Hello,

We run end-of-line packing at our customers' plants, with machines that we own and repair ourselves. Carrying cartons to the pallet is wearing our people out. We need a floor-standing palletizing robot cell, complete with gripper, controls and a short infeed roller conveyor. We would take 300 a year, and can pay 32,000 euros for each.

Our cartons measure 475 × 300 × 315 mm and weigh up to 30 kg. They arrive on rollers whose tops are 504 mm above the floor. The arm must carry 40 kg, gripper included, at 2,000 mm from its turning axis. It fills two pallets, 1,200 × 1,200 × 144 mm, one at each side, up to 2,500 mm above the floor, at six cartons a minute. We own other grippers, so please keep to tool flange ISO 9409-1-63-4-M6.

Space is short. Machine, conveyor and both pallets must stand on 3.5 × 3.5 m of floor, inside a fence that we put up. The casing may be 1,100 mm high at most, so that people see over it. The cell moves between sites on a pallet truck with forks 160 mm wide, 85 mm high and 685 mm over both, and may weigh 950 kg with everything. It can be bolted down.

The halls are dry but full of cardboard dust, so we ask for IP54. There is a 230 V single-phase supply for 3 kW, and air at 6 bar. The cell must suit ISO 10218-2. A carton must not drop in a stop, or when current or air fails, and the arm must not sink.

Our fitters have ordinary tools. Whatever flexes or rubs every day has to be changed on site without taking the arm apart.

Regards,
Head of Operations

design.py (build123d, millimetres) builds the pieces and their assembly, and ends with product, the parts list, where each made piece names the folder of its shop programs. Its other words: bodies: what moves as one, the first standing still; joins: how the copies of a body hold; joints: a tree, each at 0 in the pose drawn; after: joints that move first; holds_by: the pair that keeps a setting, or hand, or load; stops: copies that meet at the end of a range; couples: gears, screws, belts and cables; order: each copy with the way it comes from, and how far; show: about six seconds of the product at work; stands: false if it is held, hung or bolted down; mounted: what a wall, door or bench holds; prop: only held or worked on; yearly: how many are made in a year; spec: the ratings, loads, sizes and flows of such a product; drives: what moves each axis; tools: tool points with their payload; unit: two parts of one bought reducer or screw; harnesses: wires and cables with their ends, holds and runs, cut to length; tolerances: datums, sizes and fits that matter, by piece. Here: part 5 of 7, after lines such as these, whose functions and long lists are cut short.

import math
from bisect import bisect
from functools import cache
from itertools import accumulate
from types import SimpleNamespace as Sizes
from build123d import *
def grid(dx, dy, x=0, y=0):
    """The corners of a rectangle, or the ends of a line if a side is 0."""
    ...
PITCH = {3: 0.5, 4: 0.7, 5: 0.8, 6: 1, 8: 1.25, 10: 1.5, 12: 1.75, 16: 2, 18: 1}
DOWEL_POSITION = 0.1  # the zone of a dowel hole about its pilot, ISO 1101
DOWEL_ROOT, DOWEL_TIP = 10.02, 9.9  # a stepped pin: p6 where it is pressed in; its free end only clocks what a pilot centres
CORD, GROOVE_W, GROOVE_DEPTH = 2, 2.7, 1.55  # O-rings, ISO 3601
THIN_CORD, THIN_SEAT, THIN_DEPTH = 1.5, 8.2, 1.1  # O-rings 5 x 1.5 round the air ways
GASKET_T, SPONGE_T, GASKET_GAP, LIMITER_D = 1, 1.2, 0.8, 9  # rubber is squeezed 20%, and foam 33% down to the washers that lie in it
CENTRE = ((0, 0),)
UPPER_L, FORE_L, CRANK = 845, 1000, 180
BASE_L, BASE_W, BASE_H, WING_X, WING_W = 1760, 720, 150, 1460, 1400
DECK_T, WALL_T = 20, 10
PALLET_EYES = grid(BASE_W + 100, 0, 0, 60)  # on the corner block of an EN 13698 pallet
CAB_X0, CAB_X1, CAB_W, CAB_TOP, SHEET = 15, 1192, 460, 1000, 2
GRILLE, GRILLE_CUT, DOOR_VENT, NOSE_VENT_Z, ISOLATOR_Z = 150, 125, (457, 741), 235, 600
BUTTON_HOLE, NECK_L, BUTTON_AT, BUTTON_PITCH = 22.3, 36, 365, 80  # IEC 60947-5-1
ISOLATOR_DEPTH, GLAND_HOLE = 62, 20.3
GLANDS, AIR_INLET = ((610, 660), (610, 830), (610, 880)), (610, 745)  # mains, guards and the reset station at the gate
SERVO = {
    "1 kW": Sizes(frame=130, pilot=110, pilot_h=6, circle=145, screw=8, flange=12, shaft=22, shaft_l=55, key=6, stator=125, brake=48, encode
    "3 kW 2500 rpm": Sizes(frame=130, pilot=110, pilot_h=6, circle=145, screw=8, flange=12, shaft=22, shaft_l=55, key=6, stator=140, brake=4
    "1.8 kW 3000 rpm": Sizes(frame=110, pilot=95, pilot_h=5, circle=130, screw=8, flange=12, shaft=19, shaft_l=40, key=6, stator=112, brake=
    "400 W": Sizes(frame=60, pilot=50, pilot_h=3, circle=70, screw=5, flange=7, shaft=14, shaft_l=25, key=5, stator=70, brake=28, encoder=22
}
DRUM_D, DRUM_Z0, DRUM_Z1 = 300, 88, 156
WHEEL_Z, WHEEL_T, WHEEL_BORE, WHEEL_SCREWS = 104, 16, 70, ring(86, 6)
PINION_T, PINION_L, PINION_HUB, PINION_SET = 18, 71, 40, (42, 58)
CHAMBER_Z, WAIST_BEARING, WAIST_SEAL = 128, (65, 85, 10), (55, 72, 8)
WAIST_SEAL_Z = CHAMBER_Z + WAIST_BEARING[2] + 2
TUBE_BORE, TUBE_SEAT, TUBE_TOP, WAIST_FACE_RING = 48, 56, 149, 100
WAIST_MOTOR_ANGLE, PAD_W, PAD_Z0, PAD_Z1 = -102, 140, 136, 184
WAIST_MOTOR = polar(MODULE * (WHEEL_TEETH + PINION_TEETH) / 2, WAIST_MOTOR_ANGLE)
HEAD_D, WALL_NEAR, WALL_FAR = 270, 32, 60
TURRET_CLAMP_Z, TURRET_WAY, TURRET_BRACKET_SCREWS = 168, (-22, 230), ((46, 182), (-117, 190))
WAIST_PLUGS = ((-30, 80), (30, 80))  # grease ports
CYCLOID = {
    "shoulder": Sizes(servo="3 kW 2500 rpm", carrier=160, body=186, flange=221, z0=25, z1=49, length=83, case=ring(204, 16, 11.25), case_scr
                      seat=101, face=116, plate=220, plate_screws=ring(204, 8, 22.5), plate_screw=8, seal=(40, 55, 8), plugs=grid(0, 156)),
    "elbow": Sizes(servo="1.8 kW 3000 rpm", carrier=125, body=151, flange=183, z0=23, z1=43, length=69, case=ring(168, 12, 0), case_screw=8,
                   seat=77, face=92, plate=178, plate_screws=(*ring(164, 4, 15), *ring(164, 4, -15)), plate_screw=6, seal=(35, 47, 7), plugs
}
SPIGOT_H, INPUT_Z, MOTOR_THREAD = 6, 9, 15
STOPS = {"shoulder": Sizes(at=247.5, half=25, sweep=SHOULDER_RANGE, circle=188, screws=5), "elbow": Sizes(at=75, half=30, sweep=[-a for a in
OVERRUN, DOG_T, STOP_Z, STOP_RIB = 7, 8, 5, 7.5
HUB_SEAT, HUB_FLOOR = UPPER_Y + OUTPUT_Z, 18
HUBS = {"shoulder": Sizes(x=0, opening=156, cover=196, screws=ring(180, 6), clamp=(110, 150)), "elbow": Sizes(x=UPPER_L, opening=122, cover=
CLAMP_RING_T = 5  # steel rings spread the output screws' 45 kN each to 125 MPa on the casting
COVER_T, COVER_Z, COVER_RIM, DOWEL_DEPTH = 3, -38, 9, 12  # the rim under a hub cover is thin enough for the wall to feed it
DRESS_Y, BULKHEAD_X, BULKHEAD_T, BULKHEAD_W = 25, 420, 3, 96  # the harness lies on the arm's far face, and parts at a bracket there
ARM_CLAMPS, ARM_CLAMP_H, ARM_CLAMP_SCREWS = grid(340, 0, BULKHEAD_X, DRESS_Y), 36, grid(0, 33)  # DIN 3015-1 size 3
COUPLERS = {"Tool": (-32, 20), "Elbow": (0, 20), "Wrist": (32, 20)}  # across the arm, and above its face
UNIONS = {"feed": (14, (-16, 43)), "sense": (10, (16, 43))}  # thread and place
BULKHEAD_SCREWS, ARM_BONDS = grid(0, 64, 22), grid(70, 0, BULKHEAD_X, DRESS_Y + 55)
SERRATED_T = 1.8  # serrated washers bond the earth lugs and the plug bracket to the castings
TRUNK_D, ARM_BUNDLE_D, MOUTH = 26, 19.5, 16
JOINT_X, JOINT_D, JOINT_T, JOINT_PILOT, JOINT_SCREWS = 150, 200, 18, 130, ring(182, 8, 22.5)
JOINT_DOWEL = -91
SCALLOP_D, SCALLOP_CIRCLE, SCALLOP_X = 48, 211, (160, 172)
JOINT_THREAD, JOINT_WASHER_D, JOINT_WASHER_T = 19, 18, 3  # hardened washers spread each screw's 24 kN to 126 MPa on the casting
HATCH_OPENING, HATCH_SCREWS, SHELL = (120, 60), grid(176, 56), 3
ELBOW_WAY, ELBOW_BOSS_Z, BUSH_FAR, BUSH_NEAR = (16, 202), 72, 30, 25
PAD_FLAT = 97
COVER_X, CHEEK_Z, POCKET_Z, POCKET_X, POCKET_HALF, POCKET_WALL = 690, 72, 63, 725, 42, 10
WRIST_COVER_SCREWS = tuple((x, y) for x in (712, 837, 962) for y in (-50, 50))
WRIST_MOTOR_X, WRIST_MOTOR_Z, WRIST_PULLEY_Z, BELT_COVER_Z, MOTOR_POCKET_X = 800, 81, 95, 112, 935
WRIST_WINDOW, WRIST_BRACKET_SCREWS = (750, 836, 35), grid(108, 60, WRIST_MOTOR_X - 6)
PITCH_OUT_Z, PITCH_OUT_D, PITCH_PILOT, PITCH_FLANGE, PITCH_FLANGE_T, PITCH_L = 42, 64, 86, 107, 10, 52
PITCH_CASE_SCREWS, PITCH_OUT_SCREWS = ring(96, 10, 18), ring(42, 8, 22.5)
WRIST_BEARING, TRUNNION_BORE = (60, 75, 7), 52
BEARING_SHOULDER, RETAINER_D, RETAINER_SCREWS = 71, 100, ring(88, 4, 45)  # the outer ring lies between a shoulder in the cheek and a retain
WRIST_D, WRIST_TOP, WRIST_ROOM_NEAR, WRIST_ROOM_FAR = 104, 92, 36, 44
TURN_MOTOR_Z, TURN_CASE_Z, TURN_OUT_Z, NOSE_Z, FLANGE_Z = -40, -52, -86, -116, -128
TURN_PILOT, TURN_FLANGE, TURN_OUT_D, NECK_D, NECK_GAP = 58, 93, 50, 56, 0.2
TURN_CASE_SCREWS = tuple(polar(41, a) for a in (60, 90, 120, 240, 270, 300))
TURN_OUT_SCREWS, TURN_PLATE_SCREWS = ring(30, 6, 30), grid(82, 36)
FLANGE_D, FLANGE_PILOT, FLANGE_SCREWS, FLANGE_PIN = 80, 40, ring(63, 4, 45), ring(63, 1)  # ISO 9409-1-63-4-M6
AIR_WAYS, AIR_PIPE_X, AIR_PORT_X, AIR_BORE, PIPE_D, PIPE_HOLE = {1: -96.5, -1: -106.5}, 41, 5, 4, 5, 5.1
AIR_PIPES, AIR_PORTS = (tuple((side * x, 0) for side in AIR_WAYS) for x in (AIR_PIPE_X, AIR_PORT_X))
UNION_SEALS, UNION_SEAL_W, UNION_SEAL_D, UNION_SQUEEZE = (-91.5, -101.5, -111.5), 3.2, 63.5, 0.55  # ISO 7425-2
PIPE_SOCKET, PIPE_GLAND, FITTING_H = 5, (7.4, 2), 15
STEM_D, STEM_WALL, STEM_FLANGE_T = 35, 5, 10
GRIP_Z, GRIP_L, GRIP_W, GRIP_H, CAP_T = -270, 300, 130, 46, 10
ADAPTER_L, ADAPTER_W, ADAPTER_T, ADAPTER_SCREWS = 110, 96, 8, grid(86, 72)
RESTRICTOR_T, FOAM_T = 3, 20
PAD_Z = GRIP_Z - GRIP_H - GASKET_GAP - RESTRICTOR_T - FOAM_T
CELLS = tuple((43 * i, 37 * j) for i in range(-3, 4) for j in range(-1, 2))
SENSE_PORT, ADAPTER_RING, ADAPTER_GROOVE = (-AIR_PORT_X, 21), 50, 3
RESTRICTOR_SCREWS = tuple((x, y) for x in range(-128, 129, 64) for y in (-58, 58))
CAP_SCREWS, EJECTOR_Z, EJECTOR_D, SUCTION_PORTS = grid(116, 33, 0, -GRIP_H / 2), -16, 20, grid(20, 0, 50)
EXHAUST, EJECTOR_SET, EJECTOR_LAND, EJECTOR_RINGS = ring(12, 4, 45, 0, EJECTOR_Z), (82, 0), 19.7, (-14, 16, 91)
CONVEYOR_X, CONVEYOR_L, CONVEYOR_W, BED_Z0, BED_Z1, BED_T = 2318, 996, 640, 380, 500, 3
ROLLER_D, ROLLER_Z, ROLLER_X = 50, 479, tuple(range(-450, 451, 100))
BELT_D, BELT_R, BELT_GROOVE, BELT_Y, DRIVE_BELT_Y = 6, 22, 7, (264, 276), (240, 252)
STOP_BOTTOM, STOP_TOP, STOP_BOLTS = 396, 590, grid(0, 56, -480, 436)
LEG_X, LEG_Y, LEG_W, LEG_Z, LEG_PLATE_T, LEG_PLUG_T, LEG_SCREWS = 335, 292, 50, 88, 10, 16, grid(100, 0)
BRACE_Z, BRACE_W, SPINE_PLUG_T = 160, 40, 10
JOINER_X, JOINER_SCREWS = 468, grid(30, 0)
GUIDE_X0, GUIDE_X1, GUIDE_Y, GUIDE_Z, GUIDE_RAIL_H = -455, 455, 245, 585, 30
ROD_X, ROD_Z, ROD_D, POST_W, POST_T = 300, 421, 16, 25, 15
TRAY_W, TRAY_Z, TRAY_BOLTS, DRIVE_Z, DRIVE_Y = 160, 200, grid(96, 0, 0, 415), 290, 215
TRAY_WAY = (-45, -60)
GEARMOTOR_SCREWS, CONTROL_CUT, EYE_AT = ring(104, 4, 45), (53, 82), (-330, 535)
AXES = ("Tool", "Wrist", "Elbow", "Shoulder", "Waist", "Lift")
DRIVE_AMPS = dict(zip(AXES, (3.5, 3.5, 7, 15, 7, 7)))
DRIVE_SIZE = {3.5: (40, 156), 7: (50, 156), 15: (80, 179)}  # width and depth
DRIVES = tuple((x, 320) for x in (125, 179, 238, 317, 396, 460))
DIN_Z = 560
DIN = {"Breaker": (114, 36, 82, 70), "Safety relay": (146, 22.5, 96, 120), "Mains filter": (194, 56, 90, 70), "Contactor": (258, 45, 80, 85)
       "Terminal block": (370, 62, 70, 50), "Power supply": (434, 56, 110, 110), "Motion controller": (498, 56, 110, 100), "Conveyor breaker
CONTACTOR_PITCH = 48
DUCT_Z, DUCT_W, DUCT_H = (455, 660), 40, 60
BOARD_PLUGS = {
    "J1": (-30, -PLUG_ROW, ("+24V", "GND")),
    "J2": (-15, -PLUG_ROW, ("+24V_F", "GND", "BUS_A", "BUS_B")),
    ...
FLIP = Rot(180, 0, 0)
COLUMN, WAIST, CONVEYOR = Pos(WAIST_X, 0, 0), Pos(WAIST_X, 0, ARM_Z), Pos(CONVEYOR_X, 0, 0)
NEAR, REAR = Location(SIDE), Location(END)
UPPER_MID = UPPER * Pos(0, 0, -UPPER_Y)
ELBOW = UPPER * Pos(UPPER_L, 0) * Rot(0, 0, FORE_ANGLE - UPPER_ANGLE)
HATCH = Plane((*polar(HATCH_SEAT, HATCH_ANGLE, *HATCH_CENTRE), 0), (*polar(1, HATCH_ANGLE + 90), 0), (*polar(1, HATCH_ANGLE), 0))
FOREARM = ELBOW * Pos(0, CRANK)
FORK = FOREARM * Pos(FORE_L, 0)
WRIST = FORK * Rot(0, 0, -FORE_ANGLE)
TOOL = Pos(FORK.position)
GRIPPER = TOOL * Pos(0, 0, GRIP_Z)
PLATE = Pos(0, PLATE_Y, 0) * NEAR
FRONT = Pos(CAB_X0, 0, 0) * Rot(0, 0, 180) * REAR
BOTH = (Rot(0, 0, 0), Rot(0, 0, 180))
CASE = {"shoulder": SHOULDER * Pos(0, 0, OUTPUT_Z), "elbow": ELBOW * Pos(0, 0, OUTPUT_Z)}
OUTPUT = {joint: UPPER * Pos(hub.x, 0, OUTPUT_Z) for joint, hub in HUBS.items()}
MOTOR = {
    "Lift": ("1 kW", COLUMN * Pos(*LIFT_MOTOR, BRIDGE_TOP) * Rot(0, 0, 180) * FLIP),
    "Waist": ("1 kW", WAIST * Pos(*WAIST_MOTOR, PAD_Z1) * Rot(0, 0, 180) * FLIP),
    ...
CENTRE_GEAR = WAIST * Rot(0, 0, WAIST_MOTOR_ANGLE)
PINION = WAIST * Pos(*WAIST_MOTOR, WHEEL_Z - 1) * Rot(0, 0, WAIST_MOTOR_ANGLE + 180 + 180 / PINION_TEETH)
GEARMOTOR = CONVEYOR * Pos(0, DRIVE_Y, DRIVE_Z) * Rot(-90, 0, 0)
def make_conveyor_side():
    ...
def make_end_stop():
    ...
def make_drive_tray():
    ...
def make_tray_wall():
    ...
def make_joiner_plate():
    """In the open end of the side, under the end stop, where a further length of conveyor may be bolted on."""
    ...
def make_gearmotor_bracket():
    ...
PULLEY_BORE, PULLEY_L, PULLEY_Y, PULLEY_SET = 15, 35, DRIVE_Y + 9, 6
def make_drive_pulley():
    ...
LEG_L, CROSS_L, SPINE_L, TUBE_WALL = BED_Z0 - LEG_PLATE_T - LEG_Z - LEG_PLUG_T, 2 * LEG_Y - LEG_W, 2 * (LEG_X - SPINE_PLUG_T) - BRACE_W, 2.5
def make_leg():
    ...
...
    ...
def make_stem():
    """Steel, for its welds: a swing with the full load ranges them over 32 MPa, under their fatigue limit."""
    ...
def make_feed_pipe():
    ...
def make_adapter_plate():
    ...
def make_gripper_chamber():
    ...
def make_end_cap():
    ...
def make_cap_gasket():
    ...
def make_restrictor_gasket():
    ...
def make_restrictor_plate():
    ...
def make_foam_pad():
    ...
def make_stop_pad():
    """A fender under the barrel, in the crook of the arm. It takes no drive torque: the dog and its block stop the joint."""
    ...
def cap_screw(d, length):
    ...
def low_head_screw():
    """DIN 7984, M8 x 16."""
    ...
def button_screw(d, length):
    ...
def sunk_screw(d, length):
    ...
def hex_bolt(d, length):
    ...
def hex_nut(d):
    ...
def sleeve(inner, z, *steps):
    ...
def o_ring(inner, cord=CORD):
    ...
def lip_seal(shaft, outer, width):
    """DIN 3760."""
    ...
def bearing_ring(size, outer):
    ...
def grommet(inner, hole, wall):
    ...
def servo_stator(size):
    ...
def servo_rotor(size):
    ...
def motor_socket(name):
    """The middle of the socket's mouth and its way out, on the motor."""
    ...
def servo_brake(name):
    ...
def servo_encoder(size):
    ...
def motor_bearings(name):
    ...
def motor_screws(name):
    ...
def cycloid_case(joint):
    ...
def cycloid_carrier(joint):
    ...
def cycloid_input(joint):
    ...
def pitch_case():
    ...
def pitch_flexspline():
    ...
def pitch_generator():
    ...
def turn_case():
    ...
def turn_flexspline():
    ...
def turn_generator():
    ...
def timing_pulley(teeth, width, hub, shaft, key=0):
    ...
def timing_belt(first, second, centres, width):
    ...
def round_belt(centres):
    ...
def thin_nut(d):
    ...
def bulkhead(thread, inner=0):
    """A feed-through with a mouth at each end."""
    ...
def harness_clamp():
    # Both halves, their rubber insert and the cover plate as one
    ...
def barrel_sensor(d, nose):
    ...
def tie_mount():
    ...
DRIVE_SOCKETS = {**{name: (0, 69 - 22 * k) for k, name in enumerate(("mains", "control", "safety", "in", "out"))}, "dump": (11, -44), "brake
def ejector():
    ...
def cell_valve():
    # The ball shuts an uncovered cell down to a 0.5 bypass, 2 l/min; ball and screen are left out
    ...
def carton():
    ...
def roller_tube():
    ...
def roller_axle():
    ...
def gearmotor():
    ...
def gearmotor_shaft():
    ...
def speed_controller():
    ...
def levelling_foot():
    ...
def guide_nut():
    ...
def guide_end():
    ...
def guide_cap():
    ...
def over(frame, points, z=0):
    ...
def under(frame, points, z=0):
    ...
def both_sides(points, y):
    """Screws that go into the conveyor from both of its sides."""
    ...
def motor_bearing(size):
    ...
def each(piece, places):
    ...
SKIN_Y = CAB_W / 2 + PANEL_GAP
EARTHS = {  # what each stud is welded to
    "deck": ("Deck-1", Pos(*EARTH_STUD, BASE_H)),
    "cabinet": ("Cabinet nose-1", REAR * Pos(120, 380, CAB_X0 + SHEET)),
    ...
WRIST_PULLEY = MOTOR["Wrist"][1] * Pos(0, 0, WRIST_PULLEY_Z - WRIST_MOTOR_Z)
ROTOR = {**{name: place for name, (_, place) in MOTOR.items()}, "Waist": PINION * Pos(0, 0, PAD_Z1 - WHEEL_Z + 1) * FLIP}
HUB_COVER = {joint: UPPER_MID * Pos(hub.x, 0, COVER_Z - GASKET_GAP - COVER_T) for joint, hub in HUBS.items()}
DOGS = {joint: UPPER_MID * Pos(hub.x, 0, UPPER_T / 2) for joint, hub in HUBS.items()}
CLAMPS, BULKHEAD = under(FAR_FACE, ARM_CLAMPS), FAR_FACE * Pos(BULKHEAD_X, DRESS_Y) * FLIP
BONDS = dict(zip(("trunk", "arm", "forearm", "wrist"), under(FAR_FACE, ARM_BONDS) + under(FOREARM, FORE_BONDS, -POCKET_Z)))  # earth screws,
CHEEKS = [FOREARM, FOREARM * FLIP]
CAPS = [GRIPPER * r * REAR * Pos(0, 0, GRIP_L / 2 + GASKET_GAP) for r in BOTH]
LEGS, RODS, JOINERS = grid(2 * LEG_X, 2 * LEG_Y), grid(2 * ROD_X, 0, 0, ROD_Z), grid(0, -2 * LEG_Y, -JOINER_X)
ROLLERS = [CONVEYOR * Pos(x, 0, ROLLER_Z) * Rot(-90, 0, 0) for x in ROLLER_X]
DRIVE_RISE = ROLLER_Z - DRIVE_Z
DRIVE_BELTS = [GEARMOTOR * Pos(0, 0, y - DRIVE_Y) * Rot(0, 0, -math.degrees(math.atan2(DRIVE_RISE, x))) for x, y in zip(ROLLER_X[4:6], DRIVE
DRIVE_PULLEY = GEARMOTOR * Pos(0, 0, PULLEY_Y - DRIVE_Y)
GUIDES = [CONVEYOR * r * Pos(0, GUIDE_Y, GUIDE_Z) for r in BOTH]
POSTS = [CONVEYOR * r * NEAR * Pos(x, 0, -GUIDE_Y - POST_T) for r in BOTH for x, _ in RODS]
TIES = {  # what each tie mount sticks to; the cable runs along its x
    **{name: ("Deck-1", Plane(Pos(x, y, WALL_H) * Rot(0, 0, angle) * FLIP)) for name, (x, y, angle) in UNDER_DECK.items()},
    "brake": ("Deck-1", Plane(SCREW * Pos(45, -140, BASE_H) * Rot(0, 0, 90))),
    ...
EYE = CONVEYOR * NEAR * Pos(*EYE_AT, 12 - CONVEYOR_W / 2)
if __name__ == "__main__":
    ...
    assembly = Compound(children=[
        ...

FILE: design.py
        WAIST * Pos(*WAIST_MOTOR, PAD_Z1 - GROOVE_DEPTH / 2) * o_ring(110),  # Waist motor O-ring-1
        CENTRE_GEAR * Pos(0, 0, WHEEL_Z) * make_waist_wheel(),  # Waist wheel-1
        *each(cap_screw(6, 25), over(CENTRE_GEAR, WHEEL_SCREWS, WHEEL_Z + WHEEL_T)),  # Waist wheel screw
        PINION * make_waist_pinion(),  # Waist pinion-1
        *each(sleeve(0, -6, (4, 0)), over(PINION * REAR, [(0, z) for z in PINION_SET], 19.5)),  # Pinion set screw
        WAIST * Pos(0, 0, CHAMBER_Z) * bearing_ring(WAIST_BEARING, False),  # Centre bearing inner-1
        WAIST * Pos(0, 0, CHAMBER_Z) * bearing_ring(WAIST_BEARING, True),  # Centre bearing outer-1
        WAIST * Pos(0, 0, WAIST_SEAL_Z) * lip_seal(*WAIST_SEAL),  # Waist lip seal-1
        WAIST * make_turret(),  # Turret-1
        *each(sleeve(0, -10, (8, 0)), over(WAIST, WAIST_PLUGS, DRUM_Z1 - 7)),  # Waist grease plug
        WAIST * make_turret_bracket(),  # Turret bracket-1
        *each(button_screw(5, 10), under(WAIST * NEAR, TURRET_BRACKET_SCREWS, -WALL_FAR)),  # Turret bracket screw
        WAIST * sleeve(TRUNK_D, TUBE_TOP + 1, (TUBE_SEAT + 2, DRUM_Z1 + 1)),  # Waist cable bush-1
        WAIST * Pos(0, 0, TURRET_CLAMP_Z) * grommet(TRUNK_D, 36, SHEET),  # Waist grommet-1
        WAIST * NEAR * Pos(*TURRET_WAY, -WALL_FAR) * grommet(ARM_BUNDLE_D, 26, SHEET),  # Turret grommet-1
        OUTPUT["shoulder"] * cycloid_carrier("shoulder"),  # Shoulder carrier-1
        CASE["shoulder"] * cycloid_case("shoulder"),  # Shoulder pin ring-1
        CASE["shoulder"] * Rot(0, 0, -90) * cycloid_input("shoulder"),  # Shoulder input gear-1
        CASE["shoulder"] * Pos(0, 0, INPUT_Z) * FLIP * cap_screw(6, 65),  # Shoulder draw bolt-1
        CASE["shoulder"] * Pos(0, 0, CYCLOID["shoulder"].z1 + SPIGOT_H) * o_ring(183),  # Shoulder case O-ring-1
        *each(cap_screw(10, 45), under(CASE["shoulder"], case_screws("shoulder")[1], CYCLOID["shoulder"].z0)),  # Shoulder case screw
        CASE["shoulder"] * Rot(0, 0, STOPS["shoulder"].at) * make_shoulder_stop_block(),  # Shoulder stop block-1
        *each(cap_screw(10, 55), under(CASE["shoulder"], case_screws("shoulder")[0], stop_block("shoulder").seat)),  # Shoulder block screw
        DOGS["shoulder"] * make_shoulder_dog(),  # Shoulder dog-1
        OUTPUT["shoulder"] * Pos(0, 0, HUB_FLOOR - HUB_SEAT - CLAMP_RING_T) * make_shoulder_clamp_ring(),  # Shoulder clamp ring-1
        *each(cap_screw(10, 35), under(OUTPUT["shoulder"], CYCLOID["shoulder"].output, HUB_FLOOR - HUB_SEAT - CLAMP_RING_T)),  # Shoulder output screw
        OUTPUT["shoulder"] * Pos(*CYCLOID["shoulder"].dowel) * sleeve(0, -10, (DOWEL_ROOT, 0), (DOWEL_TIP, 10)),  # Shoulder dowel-1
        OUTPUT["shoulder"] * Pos(0, 0, GROOVE_DEPTH / 2) * o_ring(100),  # Shoulder output O-ring-1
        CASE["shoulder"] * make_shoulder_motor_plate(),  # Shoulder motor plate-1
        *each(cap_screw(8, 20), over(CASE["shoulder"], CYCLOID["shoulder"].plate_screws, CYCLOID["shoulder"].face - CYCLOID["shoulder"].plate_screw)),  # Shoulder plate screw
        CASE["shoulder"] * Pos(0, 0, CYCLOID["shoulder"].seat - SPIGOT_H / 2) * o_ring(183),  # Shoulder plate O-ring-1
        CASE["shoulder"] * Pos(0, 0, CYCLOID["shoulder"].seat - SPIGOT_H) * lip_seal(*CYCLOID["shoulder"].seal),  # Shoulder lip seal-1
        *each(sleeve(0, -10, (8, 0)), over(CASE["shoulder"], CYCLOID["shoulder"].plugs, CYCLOID["shoulder"].face)),  # Shoulder grease plug
        UPPER_MID * Pos(HUBS["shoulder"].x, 0, COVER_Z - (GASKET_T + GASKET_GAP) / 2) * make_shoulder_gasket(),  # Shoulder gasket-1
        HUB_COVER["shoulder"] * make_shoulder_cover(),  # Shoulder cover-1
        *each(button_screw(5, 12), under(HUB_COVER["shoulder"], HUBS["shoulder"].screws)),  # Shoulder cover screw
        OUTPUT["elbow"] * cycloid_carrier("elbow"),  # Elbow carrier-1
        CASE["elbow"] * cycloid_case("elbow"),  # Elbow pin ring-1
        CASE["elbow"] * Rot(0, 0, 90) * cycloid_input("elbow"),  # Elbow input gear-1
        CASE["elbow"] * Pos(0, 0, INPUT_Z) * FLIP * cap_screw(6, 55),  # Elbow draw bolt-1
        CASE["elbow"] * Pos(0, 0, CYCLOID["elbow"].z1 + SPIGOT_H) * o_ring(148),  # Elbow case O-ring-1
        *each(cap_screw(8, 35), under(CASE["elbow"], case_screws("elbow")[1], CYCLOID["elbow"].z0)),  # Elbow case screw
        CASE["elbow"] * Rot(0, 0, STOPS["elbow"].at) * make_elbow_stop_block(),  # Elbow stop block-1
        *each(cap_screw(8, 45), under(CASE["elbow"], case_screws("elbow")[0], stop_block("elbow").seat)),  # Elbow block screw
        DOGS["elbow"] * make_elbow_dog(),  # Elbow dog-1
        OUTPUT["elbow"] * Pos(0, 0, HUB_FLOOR - HUB_SEAT - CLAMP_RING_T) * make_elbow_clamp_ring(),  # Elbow clamp ring-1
        *each(cap_screw(10, 35), under(OUTPUT["elbow"], CYCLOID["elbow"].output, HUB_FLOOR - HUB_SEAT - CLAMP_RING_T)),  # Elbow output screw
        OUTPUT["elbow"] * Pos(*CYCLOID["elbow"].dowel) * sleeve(0, -10, (DOWEL_ROOT, 0), (DOWEL_TIP, 10)),  # Elbow dowel-1
        OUTPUT["elbow"] * Pos(0, 0, GROOVE_DEPTH / 2) * o_ring(70),  # Elbow output O-ring-1
        CASE["elbow"] * make_elbow_motor_plate(),  # Elbow motor plate-1
        *each(cap_screw(6, 20), over(CASE["elbow"], CYCLOID["elbow"].plate_screws, CYCLOID["elbow"].face - CYCLOID["elbow"].plate_screw)),  # Elbow plate screw
        CASE["elbow"] * Pos(0, 0, CYCLOID["elbow"].seat - SPIGOT_H / 2) * o_ring(148),  # Elbow plate O-ring-1
        CASE["elbow"] * Pos(0, 0, CYCLOID["elbow"].seat - SPIGOT_H) * lip_seal(*CYCLOID["elbow"].seal),  # Elbow lip seal-1
        *each(sleeve(0, -10, (8, 0)), over(CASE["elbow"], CYCLOID["elbow"].plugs, CYCLOID["elbow"].face)),  # Elbow grease plug
        UPPER_MID * Pos(HUBS["elbow"].x, 0, COVER_Z - (GASKET_T + GASKET_GAP) / 2) * make_elbow_gasket(),  # Elbow gasket-1
        HUB_COVER["elbow"] * make_elbow_cover(),  # Elbow cover-1
        *each(button_screw(5, 12), under(HUB_COVER["elbow"], HUBS["elbow"].screws)),  # Elbow cover screw
        *each(harness_clamp(), CLAMPS),  # Harness clamp
        *each(cap_screw(6, 45), [p for clamp in CLAMPS for p in over(clamp, ARM_CLAMP_SCREWS, ARM_CLAMP_H)]),  # Harness clamp screw
        BULKHEAD * make_plug_bracket(),  # Plug bracket-1
        *each(button_screw(5, 12), over(BULKHEAD, BULKHEAD_SCREWS, BULKHEAD_T + SERRATED_T)),  # Plug bracket screw
        *each(bulkhead(20), under(BULKHEAD * REAR, COUPLERS.values())),  # Motor coupler
        *each(thin_nut(20), over(BULKHEAD * REAR, COUPLERS.values(), BULKHEAD_T)),  # Motor coupler nut
        BULKHEAD * REAR * Pos(*UNIONS["feed"][1]) * FLIP * bulkhead(14, 5.5),  # Feed union-1
        BULKHEAD * REAR * Pos(*UNIONS["feed"][1], BULKHEAD_T) * thin_nut(14),  # Feed union nut-1
        BULKHEAD * REAR * Pos(*UNIONS["sense"][1]) * FLIP * bulkhead(10, 2.5),  # Sense union-1
        BULKHEAD * REAR * Pos(*UNIONS["sense"][1], BULKHEAD_T) * thin_nut(10),  # Sense union nut-1
        *each(sleeve(5.3, 0, (10, SERRATED_T)), [*BONDS.values(), *over(BULKHEAD, BULKHEAD_SCREWS, BULKHEAD_T)]),  # Earth screw washer
        *each(button_screw(5, 10), [place * Pos(0, 0, SERRATED_T) for place in BONDS.values()]),  # Earth screw
        UPPER_MID * make_upper_arm(),  # Upper arm-1
        *each(sunk_screw(8, 20), [p for joint, dog in DOGS.items() for p in over(dog, dog_screws(joint), DOG_T)]),  # Dog screw
        ELBOW * make_elbow_housing(),  # Elbow housing-1
        ELBOW * REAR * Pos(0, 0, PAD_FLAT) * make_stop_pad(),  # Elbow stop pad-1
        ELBOW * Location(HATCH.offset((GASKET_GAP - SPONGE_T) / 2)) * make_elbow_back_gasket(),  # Elbow back gasket-1
        *each(sleeve(4.3, 0, (LIMITER_D, GASKET_GAP)), over(ELBOW * Location(HATCH), HATCH_SCREWS)),  # Elbow back washer
        ELBOW * Location(HATCH.offset(GASKET_GAP)) * make_elbow_back_cover(),  # Elbow back cover-1
        *each(cap_screw(4, 12), over(ELBOW * Location(HATCH), HATCH_SCREWS, GASKET_GAP + 4)),  # Elbow back screw
        ELBOW * Pos(*ELBOW_WAY, -ELBOW_BOSS_Z) * FLIP * sleeve(ARM_BUNDLE_D, -12, (BUSH_FAR, 0), (BUSH_FAR + 6, 3)),  # Elbow cable bush-1
        ELBOW * Pos(*ELBOW_WAY, ELBOW_BOSS_Z) * sleeve(8.5, -12, (BUSH_NEAR, 0), (BUSH_NEAR + 6, 3)),  # Motor cable bush-1
        FOREARM * make_forearm(),  # Forearm-1
        *each(sleeve(8.4, 0, (JOINT_WASHER_D, JOINT_WASHER_T)), over(FOREARM * REAR, JOINT_SCREWS, SCALLOP_X[0])),  # Forearm washer
        *each(cap_screw(8, 30), over(FOREARM * REAR, JOINT_SCREWS, SCALLOP_X[0] + JOINT_WASHER_T)),  # Forearm screw
        FOREARM * REAR * Pos(0, JOINT_DOWEL, JOINT_X - 9) * sleeve(0, 0, (8, 24)),  # Forearm dowel-1
        CHEEKS[0] * make_belt_cover(),  # Belt cover-1
        CHEEKS[1] * make_wrist_cover(),  # Wrist cover-1
        *each(make_wrist_gasket(), [c * Pos(0, 0, CHEEK_Z - (SPONGE_T - GASKET_GAP) / 2) for c in CHEEKS]),  # Wrist gasket
        *each(sleeve(4.3, 0, (LIMITER_D, GASKET_GAP)), [p for c in CHEEKS for p in over(c, WRIST_COVER_SCREWS, CHEEK_Z)]),  # Wrist cover washer
        *each(cap_screw(4, 12), [p for c in CHEEKS for p in over(c, WRIST_COVER_SCREWS, CHEEK_Z + GASKET_GAP + 4)]),  # Wrist cover screw
        FOREARM * Pos(0, 0, WRIST_MOTOR_Z) * make_wrist_motor_bracket(),  # Wrist motor bracket-1
        *each(sleeve(5.3, 0, (10, WRIST_MOTOR_Z - POCKET_Z)), over(FOREARM, WRIST_BRACKET_SCREWS, POCKET_Z)),  # Wrist bracket spacer
        *each(cap_screw(5, 35), over(FOREARM, WRIST_BRACKET_SCREWS, WRIST_MOTOR_Z + 5)),  # Wrist bracket screw
        WRIST_PULLEY * timing_pulley(24, 9, 0, 14, 5),  # Wrist motor pulley-1
        FORK * Pos(0, 0, WRIST_PULLEY_Z) * timing_pulley(24, 9, 0, 12),  # Wrist input pulley-1
        *each(sleeve(0, -6, (4, 0)), [WRIST_PULLEY * REAR * Pos(0, 6, 15.5), FORK * REAR * Pos(0, WRIST_PULLEY_Z + 6, 11)]),  # Wrist pulley set screw
        FOREARM * Pos(WRIST_MOTOR_X, 0, WRIST_PULLEY_Z) * timing_belt(24, 24, FORE_L - WRIST_MOTOR_X, 9),  # Wrist belt-1
        FORK * pitch_case(),  # Wrist circular spline-1
        WRIST * pitch_flexspline(),  # Wrist flexspline-1
        FORK * pitch_generator(),  # Wrist wave generator-1
        *each(cap_screw(5, 20), over(FORK, PITCH_CASE_SCREWS, CHEEK_Z + PITCH_FLANGE_T)),  # Wrist case screw
        *each(low_head_screw(), under(WRIST, PITCH_OUT_SCREWS, WRIST_ROOM_NEAR)),  # Wrist output screw
        FORK * Pos(0, 0, -POCKET_Z) * bearing_ring(WRIST_BEARING, False),  # Wrist bearing inner-1
        FORK * Pos(0, 0, -POCKET_Z) * bearing_ring(WRIST_BEARING, True),  # Wrist bearing outer-1
        WRIST * make_trunnion(),  # Trunnion-1
        FORK * Pos(0, 0, -POCKET_Z - SHEET) * make_bearing_retainer(),  # Bearing retainer-1
        *each(button_screw(4, 10), under(FORK, RETAINER_SCREWS, -POCKET_Z - SHEET)),  # Retainer screw
        TOOL * make_wrist_body(),  # Wrist body-1
        TOOL * make_tool_motor_plate(),  # Tool motor plate-1
        *each(cap_screw(5, 16), under(TOOL, TURN_PLATE_SCREWS, TURN_CASE_Z + 6)),  # Tool plate screw
        TOOL * turn_case(),  # Tool circular spline-1
        TOOL * turn_flexspline(),  # Tool flexspline-1
        MOTOR["Tool"][1] * turn_generator(),  # Tool wave generator-1
        MOTOR["Tool"][1] * Pos(0, 0, SERVO["400 W"].shaft_l + 3) * cap_screw(5, 12),  # Tool draw bolt-1
        TOOL * make_wrist_nose(),  # Wrist nose-1
        *each(cap_screw(5, 60), under(TOOL, TURN_CASE_SCREWS, NOSE_Z + 14)),  # Nose screw
        *each(sleeve(0, -4, (4, 0)), [TOOL * r * REAR * Pos(0, z, WRIST_D / 2 - 1) for r, z in zip(BOTH, AIR_WAYS.values())]),  # Air plug
        *each(make_air_pipe(), over(TOOL, AIR_PIPES)),  # Air pipe
        *each(o_ring(PIPE_D, THIN_CORD), over(TOOL, AIR_PIPES, TURN_CASE_Z + PIPE_GLAND[1] / 2)),  # Pipe O-ring
        *each(sleeve(2.5, -4, (5, 0), (8, FITTING_H)), over(TOOL, AIR_PIPES, TURN_MOTOR_Z)),  # Air fitting
        TOOL * make_tool_flange(),  # Tool flange-1
        *each(sleeve(NECK_D - UNION_SQUEEZE, -1.4, (UNION_SEAL_D + UNION_SQUEEZE, 1.4)), [TOOL * Pos(0, 0, z) for z in UNION_SEALS]),  # Union seal
        *each(cap_screw(5, 35), under(TOOL, TURN_OUT_SCREWS, FLANGE_Z + 15)),  # Tool flange screw
        MOTOR["Lift"][1] * servo_stator("1 kW"),  # Lift motor stator-1
        ROTOR["Lift"] * servo_rotor("1 kW"),  # Lift motor rotor-1
        MOTOR["Lift"][1] * servo_brake("Lift"),  # Lift motor brake-1
        MOTOR["Lift"][1] * servo_encoder("1 kW"),  # Lift motor encoder-1
        *each(motor_bearing("1 kW"), motor_bearings("Lift")),  # Lift motor bearing
        *each(cap_screw(8, 35), motor_screws("Lift")),  # Lift motor screw
        MOTOR["Waist"][1] * servo_stator("1 kW"),  # Waist motor stator-1
        ROTOR["Waist"] * servo_rotor("1 kW"),  # Waist motor rotor-1
        MOTOR["Waist"][1] * servo_brake("Waist"),  # Waist motor brake-1
        MOTOR["Waist"][1] * servo_encoder("1 kW"),  # Waist motor encoder-1
        *each(motor_bearing("1 kW"), motor_bearings("Waist")),  # Waist motor bearing
        *each(cap_screw(8, 25), motor_screws("Waist")),  # Waist motor screw
        MOTOR["Shoulder"][1] * servo_stator("3 kW 2500 rpm"),  # Shoulder motor stator-1
        ROTOR["Shoulder"] * servo_rotor("3 kW 2500 rpm"),  # Shoulder motor rotor-1
        MOTOR["Shoulder"][1] * servo_brake("Shoulder"),  # Shoulder motor brake-1
        MOTOR["Shoulder"][1] * servo_encoder("3 kW 2500 rpm"),  # Shoulder motor encoder-1
        *each(motor_bearing("3 kW 2500 rpm"), motor_bearings("Shoulder")),  # Shoulder motor bearing
        *each(cap_screw(8, 25), motor_screws("Shoulder")),  # Shoulder motor screw
        MOTOR["Elbow"][1] * servo_stator("1.8 kW 3000 rpm"),  # Elbow motor stator-1
        ROTOR["Elbow"] * servo_rotor("1.8 kW 3000 rpm"),  # Elbow motor rotor-1
        MOTOR["Elbow"][1] * servo_brake("Elbow"),  # Elbow motor brake-1
        MOTOR["Elbow"][1] * servo_encoder("1.8 kW 3000 rpm"),  # Elbow motor encoder-1
        *each(motor_bearing("1.8 kW 3000 rpm"), motor_bearings("Elbow")),  # Elbow motor bearing
        *each(cap_screw(8, 25), motor_screws("Elbow")),  # Elbow motor screw
        MOTOR["Wrist"][1] * servo_stator("400 W"),  # Wrist motor stator-1
        ROTOR["Wrist"] * servo_rotor("400 W"),  # Wrist motor rotor-1
        MOTOR["Wrist"][1] * servo_brake("Wrist"),  # Wrist motor brake-1
        MOTOR["Wrist"][1] * servo_encoder("400 W"),  # Wrist motor encoder-1
        *each(motor_bearing("400 W"), motor_bearings("Wrist")),  # Wrist motor bearing
        *each(cap_screw(5, 12), motor_screws("Wrist")),  # Wrist motor screw
        MOTOR["Tool"][1] * servo_stator("400 W"),  # Tool motor stator-1
        ROTOR["Tool"] * servo_rotor("400 W"),  # Tool motor rotor-1
        MOTOR["Tool"][1] * servo_brake("Tool"),  # Tool motor brake-1
        MOTOR["Tool"][1] * servo_encoder("400 W"),  # Tool motor encoder-1
        *each(motor_bearing("400 W"), motor_bearings("Tool")),  # Tool motor bearing
        *each(cap_screw(5, 16), motor_screws("Tool")),  # Tool motor screw
        TOOL * Pos(0, 0, FLANGE_Z) * make_stem_flange(),  # Stem flange-1
        *each(o_ring(PIPE_D, THIN_CORD), over(TOOL, AIR_PORTS, FLANGE_Z + STEM_SPIGOT - THIN_DEPTH / 2)),  # Stem O-ring
        *each(cap_screw(6, 20), under(TOOL, FLANGE_SCREWS, FLANGE_Z - STEM_FLANGE_T)),  # Stem screw
        *each(sleeve(0, 0, (6, 16)), over(TOOL, FLANGE_PIN, FLANGE_Z - 7)),  # Stem dowel
        TOOL * make_stem(),  # Stem-1
        TOOL * Pos(*AIR_PORTS[0]) * make_feed_pipe(),  # Feed pipe-1
        GRIPPER * make_adapter_plate(),  # Adapter plate-1
        *each(cap_screw(8, 20), over(GRIPPER, ADAPTER_SCREWS, ADAPTER_T)),  # Adapter screw
        GRIPPER * Pos(*AIR_PORTS[0], -THIN_DEPTH / 2) * o_ring(PIPE_D, THIN_CORD),  # Feed O-ring-1
        GRIPPER * Pos(0, 0, -GROOVE_DEPTH / 2) * o_ring(ADAPTER_RING),  # Adapter O-ring-1
        GRIPPER * make_gripper_chamber(),  # Gripper chamber-1
        GRIPPER * Pos(0, 0, EJECTOR_Z) * ejector(),  # Ejector-1
        *each(o_ring(17), [GRIPPER * REAR * Pos(0, EJECTOR_Z, x) for x in EJECTOR_RINGS]),  # Ejector O-ring
        GRIPPER * Pos(*EJECTOR_SET, EJECTOR_Z - EJECTOR_LAND / 2 - 5) * FLIP * sleeve(0, -5, (4, 0)),  # Ejector set screw-1
        *each(make_cap_gasket(), [c * Pos(0, 0, -(GASKET_T + GASKET_GAP) / 2) for c in CAPS]),  # Cap gasket
        *each(make_end_cap(), CAPS),  # End cap
        *each(cap_screw(4, 16), [p for c in CAPS for p in over(c, CAP_SCREWS, CAP_T - 4)]),  # End cap screw
        GRIPPER * Pos(0, 0, -GRIP_H - (GASKET_T + GASKET_GAP) / 2) * make_restrictor_gasket(),  # Restrictor gasket-1
        TOOL * Pos(0, 0, PAD_Z + FOAM_T) * make_restrictor_plate(),  # Restrictor plate-1
        *each(cell_valve(), over(TOOL, CELLS, PAD_Z + FOAM_T + RESTRICTOR_T)),  # Cell valve
        *each(sunk_screw(3, 10), under(TOOL, RESTRICTOR_SCREWS, PAD_Z + FOAM_T)),  # Restrictor screw
        TOOL * Pos(0, 0, PAD_Z) * make_foam_pad(),  # Foam pad-1
        TOOL * Pos(0, 0, PAD_Z) * carton(),  # Carton-1
        *each(make_conveyor_side(), [CONVEYOR * r for r in BOTH]),  # Conveyor side

        CONVEYOR * make_end_stop(),  # End stop-1
        CONVEYOR * make_drive_tray(),  # Drive tray-1
        *each(make_tray_wall(), [CONVEYOR * r * REAR * Pos(0, TRAY_Z + BED_T, (TRAY_W - BED_T) / 2) for r in BOTH]),  # Tray wall
        CONVEYOR * Pos(*TRAY_WAY, TRAY_Z) * grommet(19, 26, BED_T),  # Tray grommet-1
        *each(make_joiner_plate(), over(CONVEYOR, JOINERS, BED_Z0 + BED_T)),  # Joiner plate
        *each(button_screw(8, 12), [p for plate in over(CONVEYOR, JOINERS) for p in under(plate, JOINER_SCREWS, BED_Z0)]),  # Joiner screw
        CONVEYOR * NEAR * Pos(0, DRIVE_Z, -DRIVE_Y - 6) * make_gearmotor_bracket(),  # Gearmotor bracket-1
        *each(hex_bolt(8, 16), both_sides(STOP_BOLTS + TRAY_BOLTS, CONVEYOR_W / 2 + BED_T)),  # Frame bolt
        *each(hex_nut(8), [p * FLIP for p in both_sides(STOP_BOLTS + TRAY_BOLTS, CONVEYOR_W / 2 - BED_T)]),  # Frame nut
        *each(make_leg(), over(CONVEYOR, LEGS, LEG_Z + LEG_PLUG_T)),  # Leg
        *each(make_leg_plate(), over(CONVEYOR, LEGS, BED_Z0 - LEG_PLATE_T)),  # Leg plate
        *each(make_leg_plug(), over(CONVEYOR, LEGS, LEG_Z)),  # Leg plug
        *each(make_cross_brace(), over(CONVEYOR * NEAR, grid(2 * LEG_X, 0, 0, BRACE_Z))),  # Cross brace
        CONVEYOR * REAR * Pos(0, BRACE_Z) * make_spine(),  # Spine-1
        *each(make_spine_plug(), [CONVEYOR * r * REAR * Pos(0, BRACE_Z, SPINE_L / 2) for r in BOTH]),  # Spine plug
        *each(make_brace_sleeve(), [CONVEYOR * r * REAR * Pos(0, BRACE_Z, LEG_X) for r in BOTH]),  # Brace sleeve
        *each(hex_bolt(8, 50), [CONVEYOR * r * REAR * Pos(0, BRACE_Z, LEG_X + BRACE_W / 2) for r in BOTH]),  # Spine bolt
        *each(cap_screw(8, 12), [p for leg in over(CONVEYOR, LEGS) for p in over(leg, LEG_SCREWS, BED_Z0 + BED_T)]),  # Leg screw
        *each(levelling_foot(), over(CONVEYOR, LEGS)),  # Levelling foot
        *each(sleeve(0, 0, (100, 14)), over(CONVEYOR, LEGS)),  # Foot pad
        *each(hex_nut(16), under(CONVEYOR, LEGS, LEG_Z)),  # Foot nut
        *each(roller_axle(), ROLLERS),  # Roller axle
        *each(roller_tube(), ROLLERS),  # Roller
        *each(hex_bolt(8, 16), both_sides([(x, ROLLER_Z) for x in ROLLER_X], CONVEYOR_W / 2)),  # Axle bolt
        *each(round_belt(ROLLER_X[1] - ROLLER_X[0]), [r * Pos(0, 0, BELT_Y[k % 2]) for k, r in enumerate(ROLLERS[:-1]) if k != 4]),  # Roller belt
        *each(round_belt(math.hypot(DRIVE_RISE, ROLLER_X[5])), DRIVE_BELTS),  # Drive belt
        GEARMOTOR * gearmotor(),  # Gearmotor-1
        GEARMOTOR * gearmotor_shaft(),  # Gearmotor shaft-1
        *each(cap_screw(6, 16), over(GEARMOTOR, GEARMOTOR_SCREWS, 6)),  # Gearmotor screw
        DRIVE_PULLEY * make_drive_pulley(),  # Drive pulley-1
        DRIVE_PULLEY * REAR * Pos(0, PULLEY_SET, 22.5) * sleeve(0, -16, (5, 0)),  # Drive pulley set screw-1
        CONVEYOR * NEAR * Pos(0, DRIVE_Z, CONVEYOR_W / 2 + BED_T) * speed_controller(),  # Speed controller-1
        *each(make_cross_rod(), over(CONVEYOR * NEAR, RODS)),  # Cross rod
        *each(hex_bolt(8, 16), both_sides(RODS, CONVEYOR_W / 2)),  # Rod bolt
        *each(make_guide_post(), POSTS),  # Guide post
        *each(sleeve(0, -10, (6, 0)), [p * NEAR * Pos(0, POST_T / 2, ROD_D / 2 + 10 - ROD_Z) for p in POSTS]),  # Post set screw
        *each(make_side_guide(), GUIDES),  # Side guide
        *each(make_wear_strip(), GUIDES),  # Wear strip
        *each(guide_nut(), [g * Pos(x, 0) for g in GUIDES for x, _ in RODS]),  # Guide nut
        *each(cap_screw(6, 25), [p * Pos(0, GUIDE_Z) * FLIP for p in POSTS]),  # Guide screw
        *each(guide_end(), [CONVEYOR * Pos(GUIDE_X1, 0, GUIDE_Z) * r * Pos(0, GUIDE_Y) for r in (Pos(), FLIP)]),  # Guide end
        *each(guide_cap(), [CONVEYOR * Pos(GUIDE_X0, 0, GUIDE_Z) * r * Pos(0, GUIDE_Y) for r in (Pos(), FLIP)]),  # Guide cap
        EYE * make_eye_tab(),  # Eye tab-1
        EYE * Pos(0, 0, 3) * barrel_sensor(18, 15),  # Carton eye-1
        EYE * FLIP * thin_nut(18),  # Carton eye nut-1
        *each(sleeve(0, 1, (18, 46)), over(REAR, PALLET_EYES, WING_X)),  # Pallet eye
        *each(thin_nut(18), over(REAR, PALLET_EYES, WING_X + WALL_T)),  # Pallet eye nut
        *each(tie_mount(), [Location(plane) for _, plane in TIES.values()]),  # Tie mount
    ])

S235, S355, DC01, DX51D, C45, ALLOY = "mild steel S235", "structural steel S355", "steel DC01", "galvanised steel DX51D", "steel C45", "alloy steel 42CrMo4"
AL, AL_SHEET, AL_PROFILE, A356, NBR, BEARING_STEEL = "aluminium 6061-T6", "aluminium 5052-H32", "aluminium 6063-T6", "aluminium A356", "rubber NBR", "bearing steel 100Cr6"
BLACK, BLUE, SLATE, GREY, WHITE, MOTOR_BLACK = "#1d1d1f paint", "#46596f paint", "#59616d paint", "#9fa1a8 paint", "#c9cacb paint", "#1a1b1a paint"
DARK, PLASTIC, PALE, RED, RUBBER = "blackened steel", "black plastic", "#dededa plastic", "#d01f26 plastic", "black rubber"
SPONGE, HINGE, DOOR_LATCH = "self-adhesive hollow EPDM sponge strip 20 x 12", "concealed weld-on lift-off hinge 50", "concealed two-point espagnolette 740 with worm drive for a hex key"
SCREEN, LAMP, ISOLATOR = "touch screen 15 inch, 24 V 20 W", "LED dome lamp 50 mm, 24 V 1 W", "rotary isolator switch 2-pole, 230 V 25 A"
BALL_SCREW, CHAIN = "ball screw 32 x 10 with flange nut", "energy chain 34 x 42, R100, with end bracket"
SCREW_BRAKE = "slim spring-applied holding brake 12 N m, 24 V 15 W, bore 20"
WAIST_REDUCER = "hollow cycloidal reducer size 100C, 36.75:1, with centre gear and main bearings"
SHOULDER_REDUCER = "cycloidal reducer size 125N, 161:1, with input gear and main bearings"
ELBOW_REDUCER = "cycloidal reducer size 60N, 145.61:1, with input gear and main bearings"
WRIST_REDUCER = "high-torque strain wave reducer size 25, 100:1, with input shaft and crossed roller bearing"
TOOL_REDUCER = "strain wave reducer size 20, 80:1, with crossed roller bearing"
FOOT, ROLLER, CONVEYOR_MOTOR = "levelling foot 100, M16", "grooved conveyor roller 50 x 570 with bearings and axle", "gear motor 230 V 90 W, 12.5:1"
UP, DOWN, AHEAD, BEHIND, NEARSIDE, FARSIDE = [0, 0, 1], [0, 0, -1], [1, 0, 0], [-1, 0, 0], [0, -1, 0], [0, 1, 0]
THROUGH_DOOR = (0, -CAB_W, 0)


def made(folder, material, finish):
    return {"folder": folder, "material": material, "finish": finish}


def bought(name, material, grams, finish=None, threads=None):
    return {"bought": name, "material": material, "grams": grams, **({"finish": finish} if finish else {}), **({"threads": threads} if threads else {})}


def servo_name(axis):
    return f"AC servo motor 230 V {MOTOR[axis][0]} with 24 V brake and absolute encoder ({axis.lower()})"


def drive_name(axis):
    return f"EtherCAT servo drive 230 V, {DRIVE_AMPS[axis]} A, {3 * DRIVE_AMPS[axis]} A peak, with safe torque off and brake output"


def tap(d, start, end):
    return {"male": False, "d": d, "pitch": PITCH[d], "from": list(start), "to": list(end)}


def taps(d, z0, z1, points):
    return [tap(d, (*p, z0), (*p, z1)) for p in points]


def stud(d, z0, z1):
    return {**tap(d, (0, 0, z0), (0, 0, z1)), "male": True}


def fine(d, z0, z1, male=True):
    return [{"male": male, "d": d, "pitch": 1 if d < 20 else 1.5, "from": [0, 0, z0], "to": [0, 0, z1]}]


def shaft_tap(size):
    m = SERVO[size]
    return taps(m.key, m.shaft_l, m.shaft_l - 3 * m.key, CENTRE)


def dowelled(face, pilot, *holes):
    """Dowel holes, placed from a joint's face and its pilot."""
    return {"datums": [list(face), list(pilot)], "features": [{"at": list(at), "size": "H7", "position": DOWEL_POSITION} for at in holes]}


def copies(name, last, first=1):
    return [f"{name}-{k}" for k in range(first, last + 1)]


def point(frame, x=0, y=0, z=0):
    return [round(v, 3) for v in (frame * Pos(x, y, z)).position]


def way(frame, x=0, y=0, z=0):
    return [round(v, 6) for v in (frame * Pos(x, y, z)).position - frame.position]


def hinge(name, on, moves, frame, axis, limits=None):
    return {"name": name, "type": "hinge", "on": on, "moves": moves, "at": point(frame), "axis": axis, **({"range": limits} if limits else {})}


def joined(how, first, *others):
    return [[other, first, how] for other in others]


def put(side, travel, *names):
    return {"put": list(names), "from": side, "travel": travel}


def led(path, *names):
    return {"put": list(names), "path": [list(move) for move in path if any(move)]}


def tie_copy(name):
    return f"Tie mount-{list(TIES).index(name) + 1}"


def stuck(*hosts, by_door=False):
    """Steps that stick the tie mounts to these pieces."""
    return [led([way(Location(plane), z=70), *[(GLANDS[0][0] - point(Location(plane), z=70)[0], 0, 0), THROUGH_DOOR] * by_door], tie_copy(name)) for name, (host, plane) in TIES.items() if host in hosts]


def earth_copy(name, piece="Earth stud"):
    return f"{piece}-{list(EARTHS).index(name) + 1}"


def earth_set(name):
    return [earth_copy(name, piece) for piece in ("Earth stud", "Earth lock washer", "Earth nut")]


def earthed(*names):
    """Steps that weld these studs on, and put washer and nut on each."""
    return [put(way(EARTHS[name][1], z=1), 30, copy) for name in names for copy in earth_set(name)]


def laid_in(how, *names):
    return {"put": list(names), "in_place": how}


def group(name, first, *steps):
    return {"group": name, "steps": [{"put": first}, *steps]}


def servo(axis):
    return [f"{axis} motor {part}" for part in ("stator-1", "rotor-1", "brake-1", "encoder-1", "bearing-1", "bearing-2")]


def drive(joint, axis, rated, peak, speed):
    return {"joint": joint, "by": servo(axis)[:2], "rated": rated, "peak": peak, "speed": speed, "brake": True}


def reducer_steps(joint):
    """The reducer goes in with its O-ring, and two of its screws hold the stop block."""
    return [group(f"{joint} reducer", [f"{joint} {part}-1" for part in ("pin ring", "carrier", "input gear")], put(NEARSIDE, 70, f"{joint} case O-ring-1")), put(FARSIDE, 100, f"@{joint} reducer"),
            put(FARSIDE, 60, *copies(f"{joint} case screw", len(CYCLOID[joint.lower()].case) - 2)), put(FARSIDE, 40, f"{joint} stop block-1"), put(FARSIDE, 70, *copies(f"{joint} block screw", 2))]


def drive_unit(joint):
    """The motor plate with its seals and plugs, built on the bench."""
    return group(f"{joint} drive", [f"{joint} motor plate-1"], put(FARSIDE, 30, f"{joint} lip seal-1"), put(FARSIDE, 30, f"{joint} plate O-ring-1"), put(NEARSIDE, 30, *copies(f"{joint} grease plug", 2)))


NECK = fine(22, 0, -NECK_L)
PANEL_NUT = bought("panel nut M22 x 1.5", "brass C360", 8, "chrome", fine(22, 0, 4, False))
LOCK_NUT = bought("lock nut M20 x 1.5", "brass C360", 7, "chrome", fine(20, 0, 4, False))
EYE_NUT = bought("thin nut M18 x 1", "brass C360", 6, "chrome", fine(18, 0, 4, False))

# Wiring
# 230 V, 13 A   cord > terminals > isolator > C16 breaker > filter > two contactors in series > six drives; all that the C16 guards is 2.5 mm2, the power supply's feed too
# 230 V, 0.8 A  switched terminals > C4 breaker > 12 A socket > the conveyor's controller (1.5 mm2)
# 325 V DC      bus shared by the drives; the lift drive switches the braking resistor
# 24 V, 10 A    power supply, fed ahead of the contactors > drive logic and brakes (6 A, 1.5 mm2) and board J1 (3.3 A)
#               the lift drive works the screw's brake with the motor's, and drops both if the load's torque vanishes, as with a broken belt
# 24 V, 5 A     board F1 > controller J2 and screen J5; F2, 2 A for 1.04 A with all on > buttons J4, lamps J6, fan J7, valve and pressure switch J10, sensors J11 to J15, conveyor run J17,
#               blow-off valve and vacuum switch J20, start button J21
# 24 V, 1.5 A   board F3 > safety relay J18, whose two channels pass stop button J3, sensing edge J19 and guards J16; its reset passes J21 and both mirror contacts
#               the only reset and start buttons are those on J21, which stand outside the guards, out of the arm's reach and with a view of the cell (ISO 10218-2)
#               a stop opens MOVE at once and the drives ramp down; 1.5 s later RUN_A and RUN_B drop the contactors J8 and torque J9 (stop category 1); the vacuum stays on
# 5 V, 0.5 A    board U1 > processor and RS-485
# Each motor has the drive of its name and one hybrid cable for phases, earth, brake and encoder; all its cores, and the single wires in the wrist, are insulated for 600 V
# The encoder pair is twisted, and has a screen of its own as far as the motor; the drain wires of both screens have a pin at each end
# Earth         terminals > rail and mounting plate, and a wire each to the filter, the power supply and the studs on deck and cabinet; a strap to the door and to each of the four panels; the conveyor by its supply cable
#               2.5 mm2 in the harness: deck > column > upper arm > forearm, where the tool motor's earth joins it (0.06 ohm to the wrist body); the turret by the shoulder motor's 2.5 mm2
# Air, 6 bar    inlet > filter regulator > valve > 8 hose (0.15 bar lost at 120 l/min) > 4 hose and rotary union in the wrist (0.8) > feed pipe > ejector, which blows out through an end cap
# Vacuum        chamber > stem > the union's second way > 4 hose > vacuum switch and blow-off valve; the ejector's flaps keep the vacuum if the air fails
MOTOR_CABLE = {  # mm2 of phases and earth, diameter, amps over a work cycle
    "Tool": (0.34, 7, 2.6), "Wrist": (0.34, 7, 2.6), "Elbow": (1, 9, 5), "Shoulder": (2.5, 11, 10.5), "Waist": (0.75, 9, 4.5), "Lift": (0.75, 9, 4.5)}
MOTOR_CORES = {"U": "brown", "V": "black", "W": "grey", "PE": "green-yellow", "B+": "red", "B-": "blue", "screen": "orange", "D+": "white", "D-": "violet", "D screen": "pink"}
HOSE, THIN_HOSE, EARTH = {"kind": "PU hose 8x5.5", "d": 8}, {"kind": "PU hose 4x2.5", "d": 4}, ("PE", "green-yellow", 0)
FLEX_EARTH = ("PE", "green-yellow flex", 0)
SENSOR_PINS = (1, 3, 4)  # supply, 0 V and output on an A-coded M12 connector, IEC 60947-5-2
POWER_PINS = (1, 3, "PE")  # line, neutral and the leading earth contact of an S-coded M12 connector, IEC 61076-2-111
CUT = {
    "Mains cord": [63, 380], "Door strap": [230], "Conveyor earth": [125], "Drive mains": [85, 110, 110, 80, 75], "Drive logic": [85, 110, 110, 80, 70],
    "Torque off": [85, 110, 110, 80, 70], "Controller lead": [340], "EtherCAT": [355], "EtherCAT tool": [90], "EtherCAT wrist": [95],
    "EtherCAT elbow": [125], "EtherCAT shoulder": [125], "EtherCAT waist": [100], "Screen data": [445], "Screen supply": [165], "Stop button": [170],
    "Console buttons": [165, 90, 170, 255, 345], "Contactor coils": [140, 75, 95], "Lamps": [450, 320], "Fan lead": [400, 200],
    "Air feed": [130], "Valve feed": [33], "Guard cable": [62, 420], "Conveyor motor": [375], "Resistor lead": [285], "Air control": [90, 210], "Grip control": [100, 110],
    "Safety relay": [280], "Edge lead": [390, 260], "Conveyor supply": [70, 210, 475, 150, 1285, 165], "Conveyor cord": [405, 460], "Run cord": [440, 495], "Eye cord": [265, 310],
    "Lift motor": [470, 465, 200, 255, 490, 115], "Reset cable": [62, 520], "Far panel strap": [240], "Near side strap": [260], "Far side strap": [260], "Back panel strap": [315],
    "Sensors": [170, 150, 130, 110, 90, 190, 345, 270, 540, 180, 1325, 335, 240, 320, 200, 550, 345, 250, 165, 165],
    "Trunk": [600, 530, 460, 355, 300, 460, 195, 165, 220, 663, 995, 290, 100, 245, 560, 115, 103, 115, 160, 160, 145, 315, 150, 70, 70],
    "Arm": [115, 103, 115, 160, 160, 145, 255, 80, 625, 140, 124, 615, 185, 130, 170, 135, 170, 200, 34, 255, 255],
}


def end(on, by, frame, at, out, row=AHEAD, **more):
    return {"on": on, "by": by, "at": point(frame, *at), "out": way(frame, *out), "row": way(frame, *row), **more}


def hold(frame, at, along, **how):
    return {**how, "at": point(frame, *at), "along": way(frame, *along)}


def on_plate(x, z, out):
    return point(PLATE, x, z, out)


def board(ref):
    return {"board": "IO board-1", "ref": ref, "keyed": "coding pins", "fitted_in_place": True}


def din_x(copy):
    name, number = copy.split("-")
    return DIN[name][0] + CONTACTOR_PITCH * (int(number) - 1)


def terminals(copy, side, out, aside=0):
    """Screw terminals on the top (1) or the bottom (-1) of a unit on the rail."""
    return end(copy, "ferrule", PLATE, (din_x(copy) + aside, DIN_Z + side * DIN[copy[:-2]][2] / 2, out), (0, side, 0), UP, pitch=5)


def controller_port(z):
    return end("Motion controller-1", "RJ45", PLATE, (DIN["Motion controller"][0], DIN_Z + z, DIN["Motion controller"][3]), UP, keyed="boot colour")


def drive_socket(axis, socket, by, **more):
    depth = DRIVE_SIZE[DRIVE_AMPS[axis]][1]
    return end(f"{axis} servo drive-1", by, PLATE * Pos(*DRIVES[AXES.index(axis)]), (*DRIVE_SOCKETS[socket], depth), UP, keyed="cut to reach only its own socket", **more)


def motor_plug(axis, **more):
    return drive_socket(axis, "motor", "pluggable 5.08 10", row=FARSIDE, **more)


def motor_end(axis, by, row=FARSIDE, **more):
    return end(f"{axis} motor brake-1", by, MOTOR[axis][1], *motor_socket(axis), row, keyed="label", **more)


def panel_end(copy, frame, at):
    return end(copy, "ferrule", frame, (*at, -NECK_L), DOWN, pitch=4)


def isolator_end(y):
    return end("Isolator block-1", "ferrule", FRONT * Pos(0, ISOLATOR_Z), (0, y, -ISOLATOR_DEPTH), DOWN, pitch=12)


def earth_end(name, out):
    return end(earth_copy(name), "ring M8", EARTHS[name][1], (0, 0, 0), out, UP)


def wires(first, second, size, *cores, pins=(1, 1)):
    """Cores are (net, colour, amps), on neighbouring pins at both ends."""
    return [[net, f"{first}.{pins[0] + k}", f"{second}.{pins[1] + k}", f"{size} mm2 {colour}", amps] for k, (net, colour, amps) in enumerate(cores)]


def cable(kind, *cores, from_pins=None, to_pins=None, **more):
    """Cores are (net, colour, amps); they take an end's pins in turn, unless its standard names others."""
    first, second = (pins or range(1, len(cores) + 1) for pins in (from_pins, to_pins))
    return {"kind": kind, "cores": [[net, str(a), str(b), colour, amps] for a, b, (net, colour, amps) in zip(first, second, cores)], **more}


def mains(stage, amps, earth=True):
    return [(f"L{stage}", "brown", amps), (f"N{stage}", "blue", amps), EARTH][:2 + earth]


def board_cores(ref, amps):
    return [(net, colour, amps) for net, colour in zip(BOARD_PLUGS[ref][2], ("brown", "blue", "black", "white", "grey", "violet", "orange", "pink") * 2)]


def motor_cores(axis):
    return [(core if core == "PE" else f"{axis} {core}", colour, MOTOR_CABLE[axis][2] if core in "UVW" else 0.6 * (core[0] == "B")) for core, colour in MOTOR_CORES.items()]


def motor_cable(axis, **more):
    (size, d, _), cores = MOTOR_CABLE[axis], motor_cores(axis)
    return cable(f"10x{size} screened hybrid robot cable with a twisted and separately screened encoder pair", *cores[:4], *((net, f"{colour} 0.34 mm2", amps) for net, colour, amps in cores[4:]), d=d, **more)


def run(*via, **how):
    return {"via": list(via), **how}


def harness(name, ends, runs, wires=(), cables=(), holds=(), after="Panel screw-1"):
    """Takes the free length behind each end and hold from the cut list; a dressed run is as long as its way."""
    lengths = iter(CUT.get(name, ()))
    for one in runs:
        *stops, last = one["via"]
        one["via"] = [item for stop in stops for item in ([stop, 0 if "dressed" in one else next(lengths, 0)] if isinstance(stop, str) else [stop])] + [last]
    return {"name": name, "after": after, "ends": ends, "holds": dict(holds), "runs": runs, "wires": list(wires), "cables": list(cables)}


def link(name, first, second, load, *via, holds=(), after="Panel screw-1", **how):
    """One cable, or a size and its cores, between two ends."""
    parts = {"cables": [{**load, "from": "a", "to": "b"}]} if isinstance(load, dict) else {"wires": wires("a", "b", *load)}
    return harness(name, {"a": first, "b": second}, [run("a", *via, "b", **how)], holds=holds, after=after, **parts)


def ducted(side, x0, x1, out, shift=0):
    return [on_plate(x, DUCT_Z[side > 0] + shift, out) for x in (x0, x1)]


def in_duct(side):
    return {"dressed": True, "in": f"Wiring duct-{1 + (side > 0)}"}


def jumper(name, first, second, side, out, load, shift=0):
    """From unit to unit through the duct above or below the rail."""
    return link(name, terminals(first, side, out), terminals(second, side, out), load, *ducted(side, din_x(first), din_x(second), out, shift), **in_duct(side))


def outside(k):
    x, z = GLANDS[k]
    return {"by": "open", "at": [x, SKIN_Y + 70, z], "out": NEARSIDE}


def through_gland(k):
    return {"gland": hold(NEAR, (*GLANDS[k], -SKIN_Y - 8), UP, by=[*copies("Cable gland", 2), "Reset gland-1"][k])}
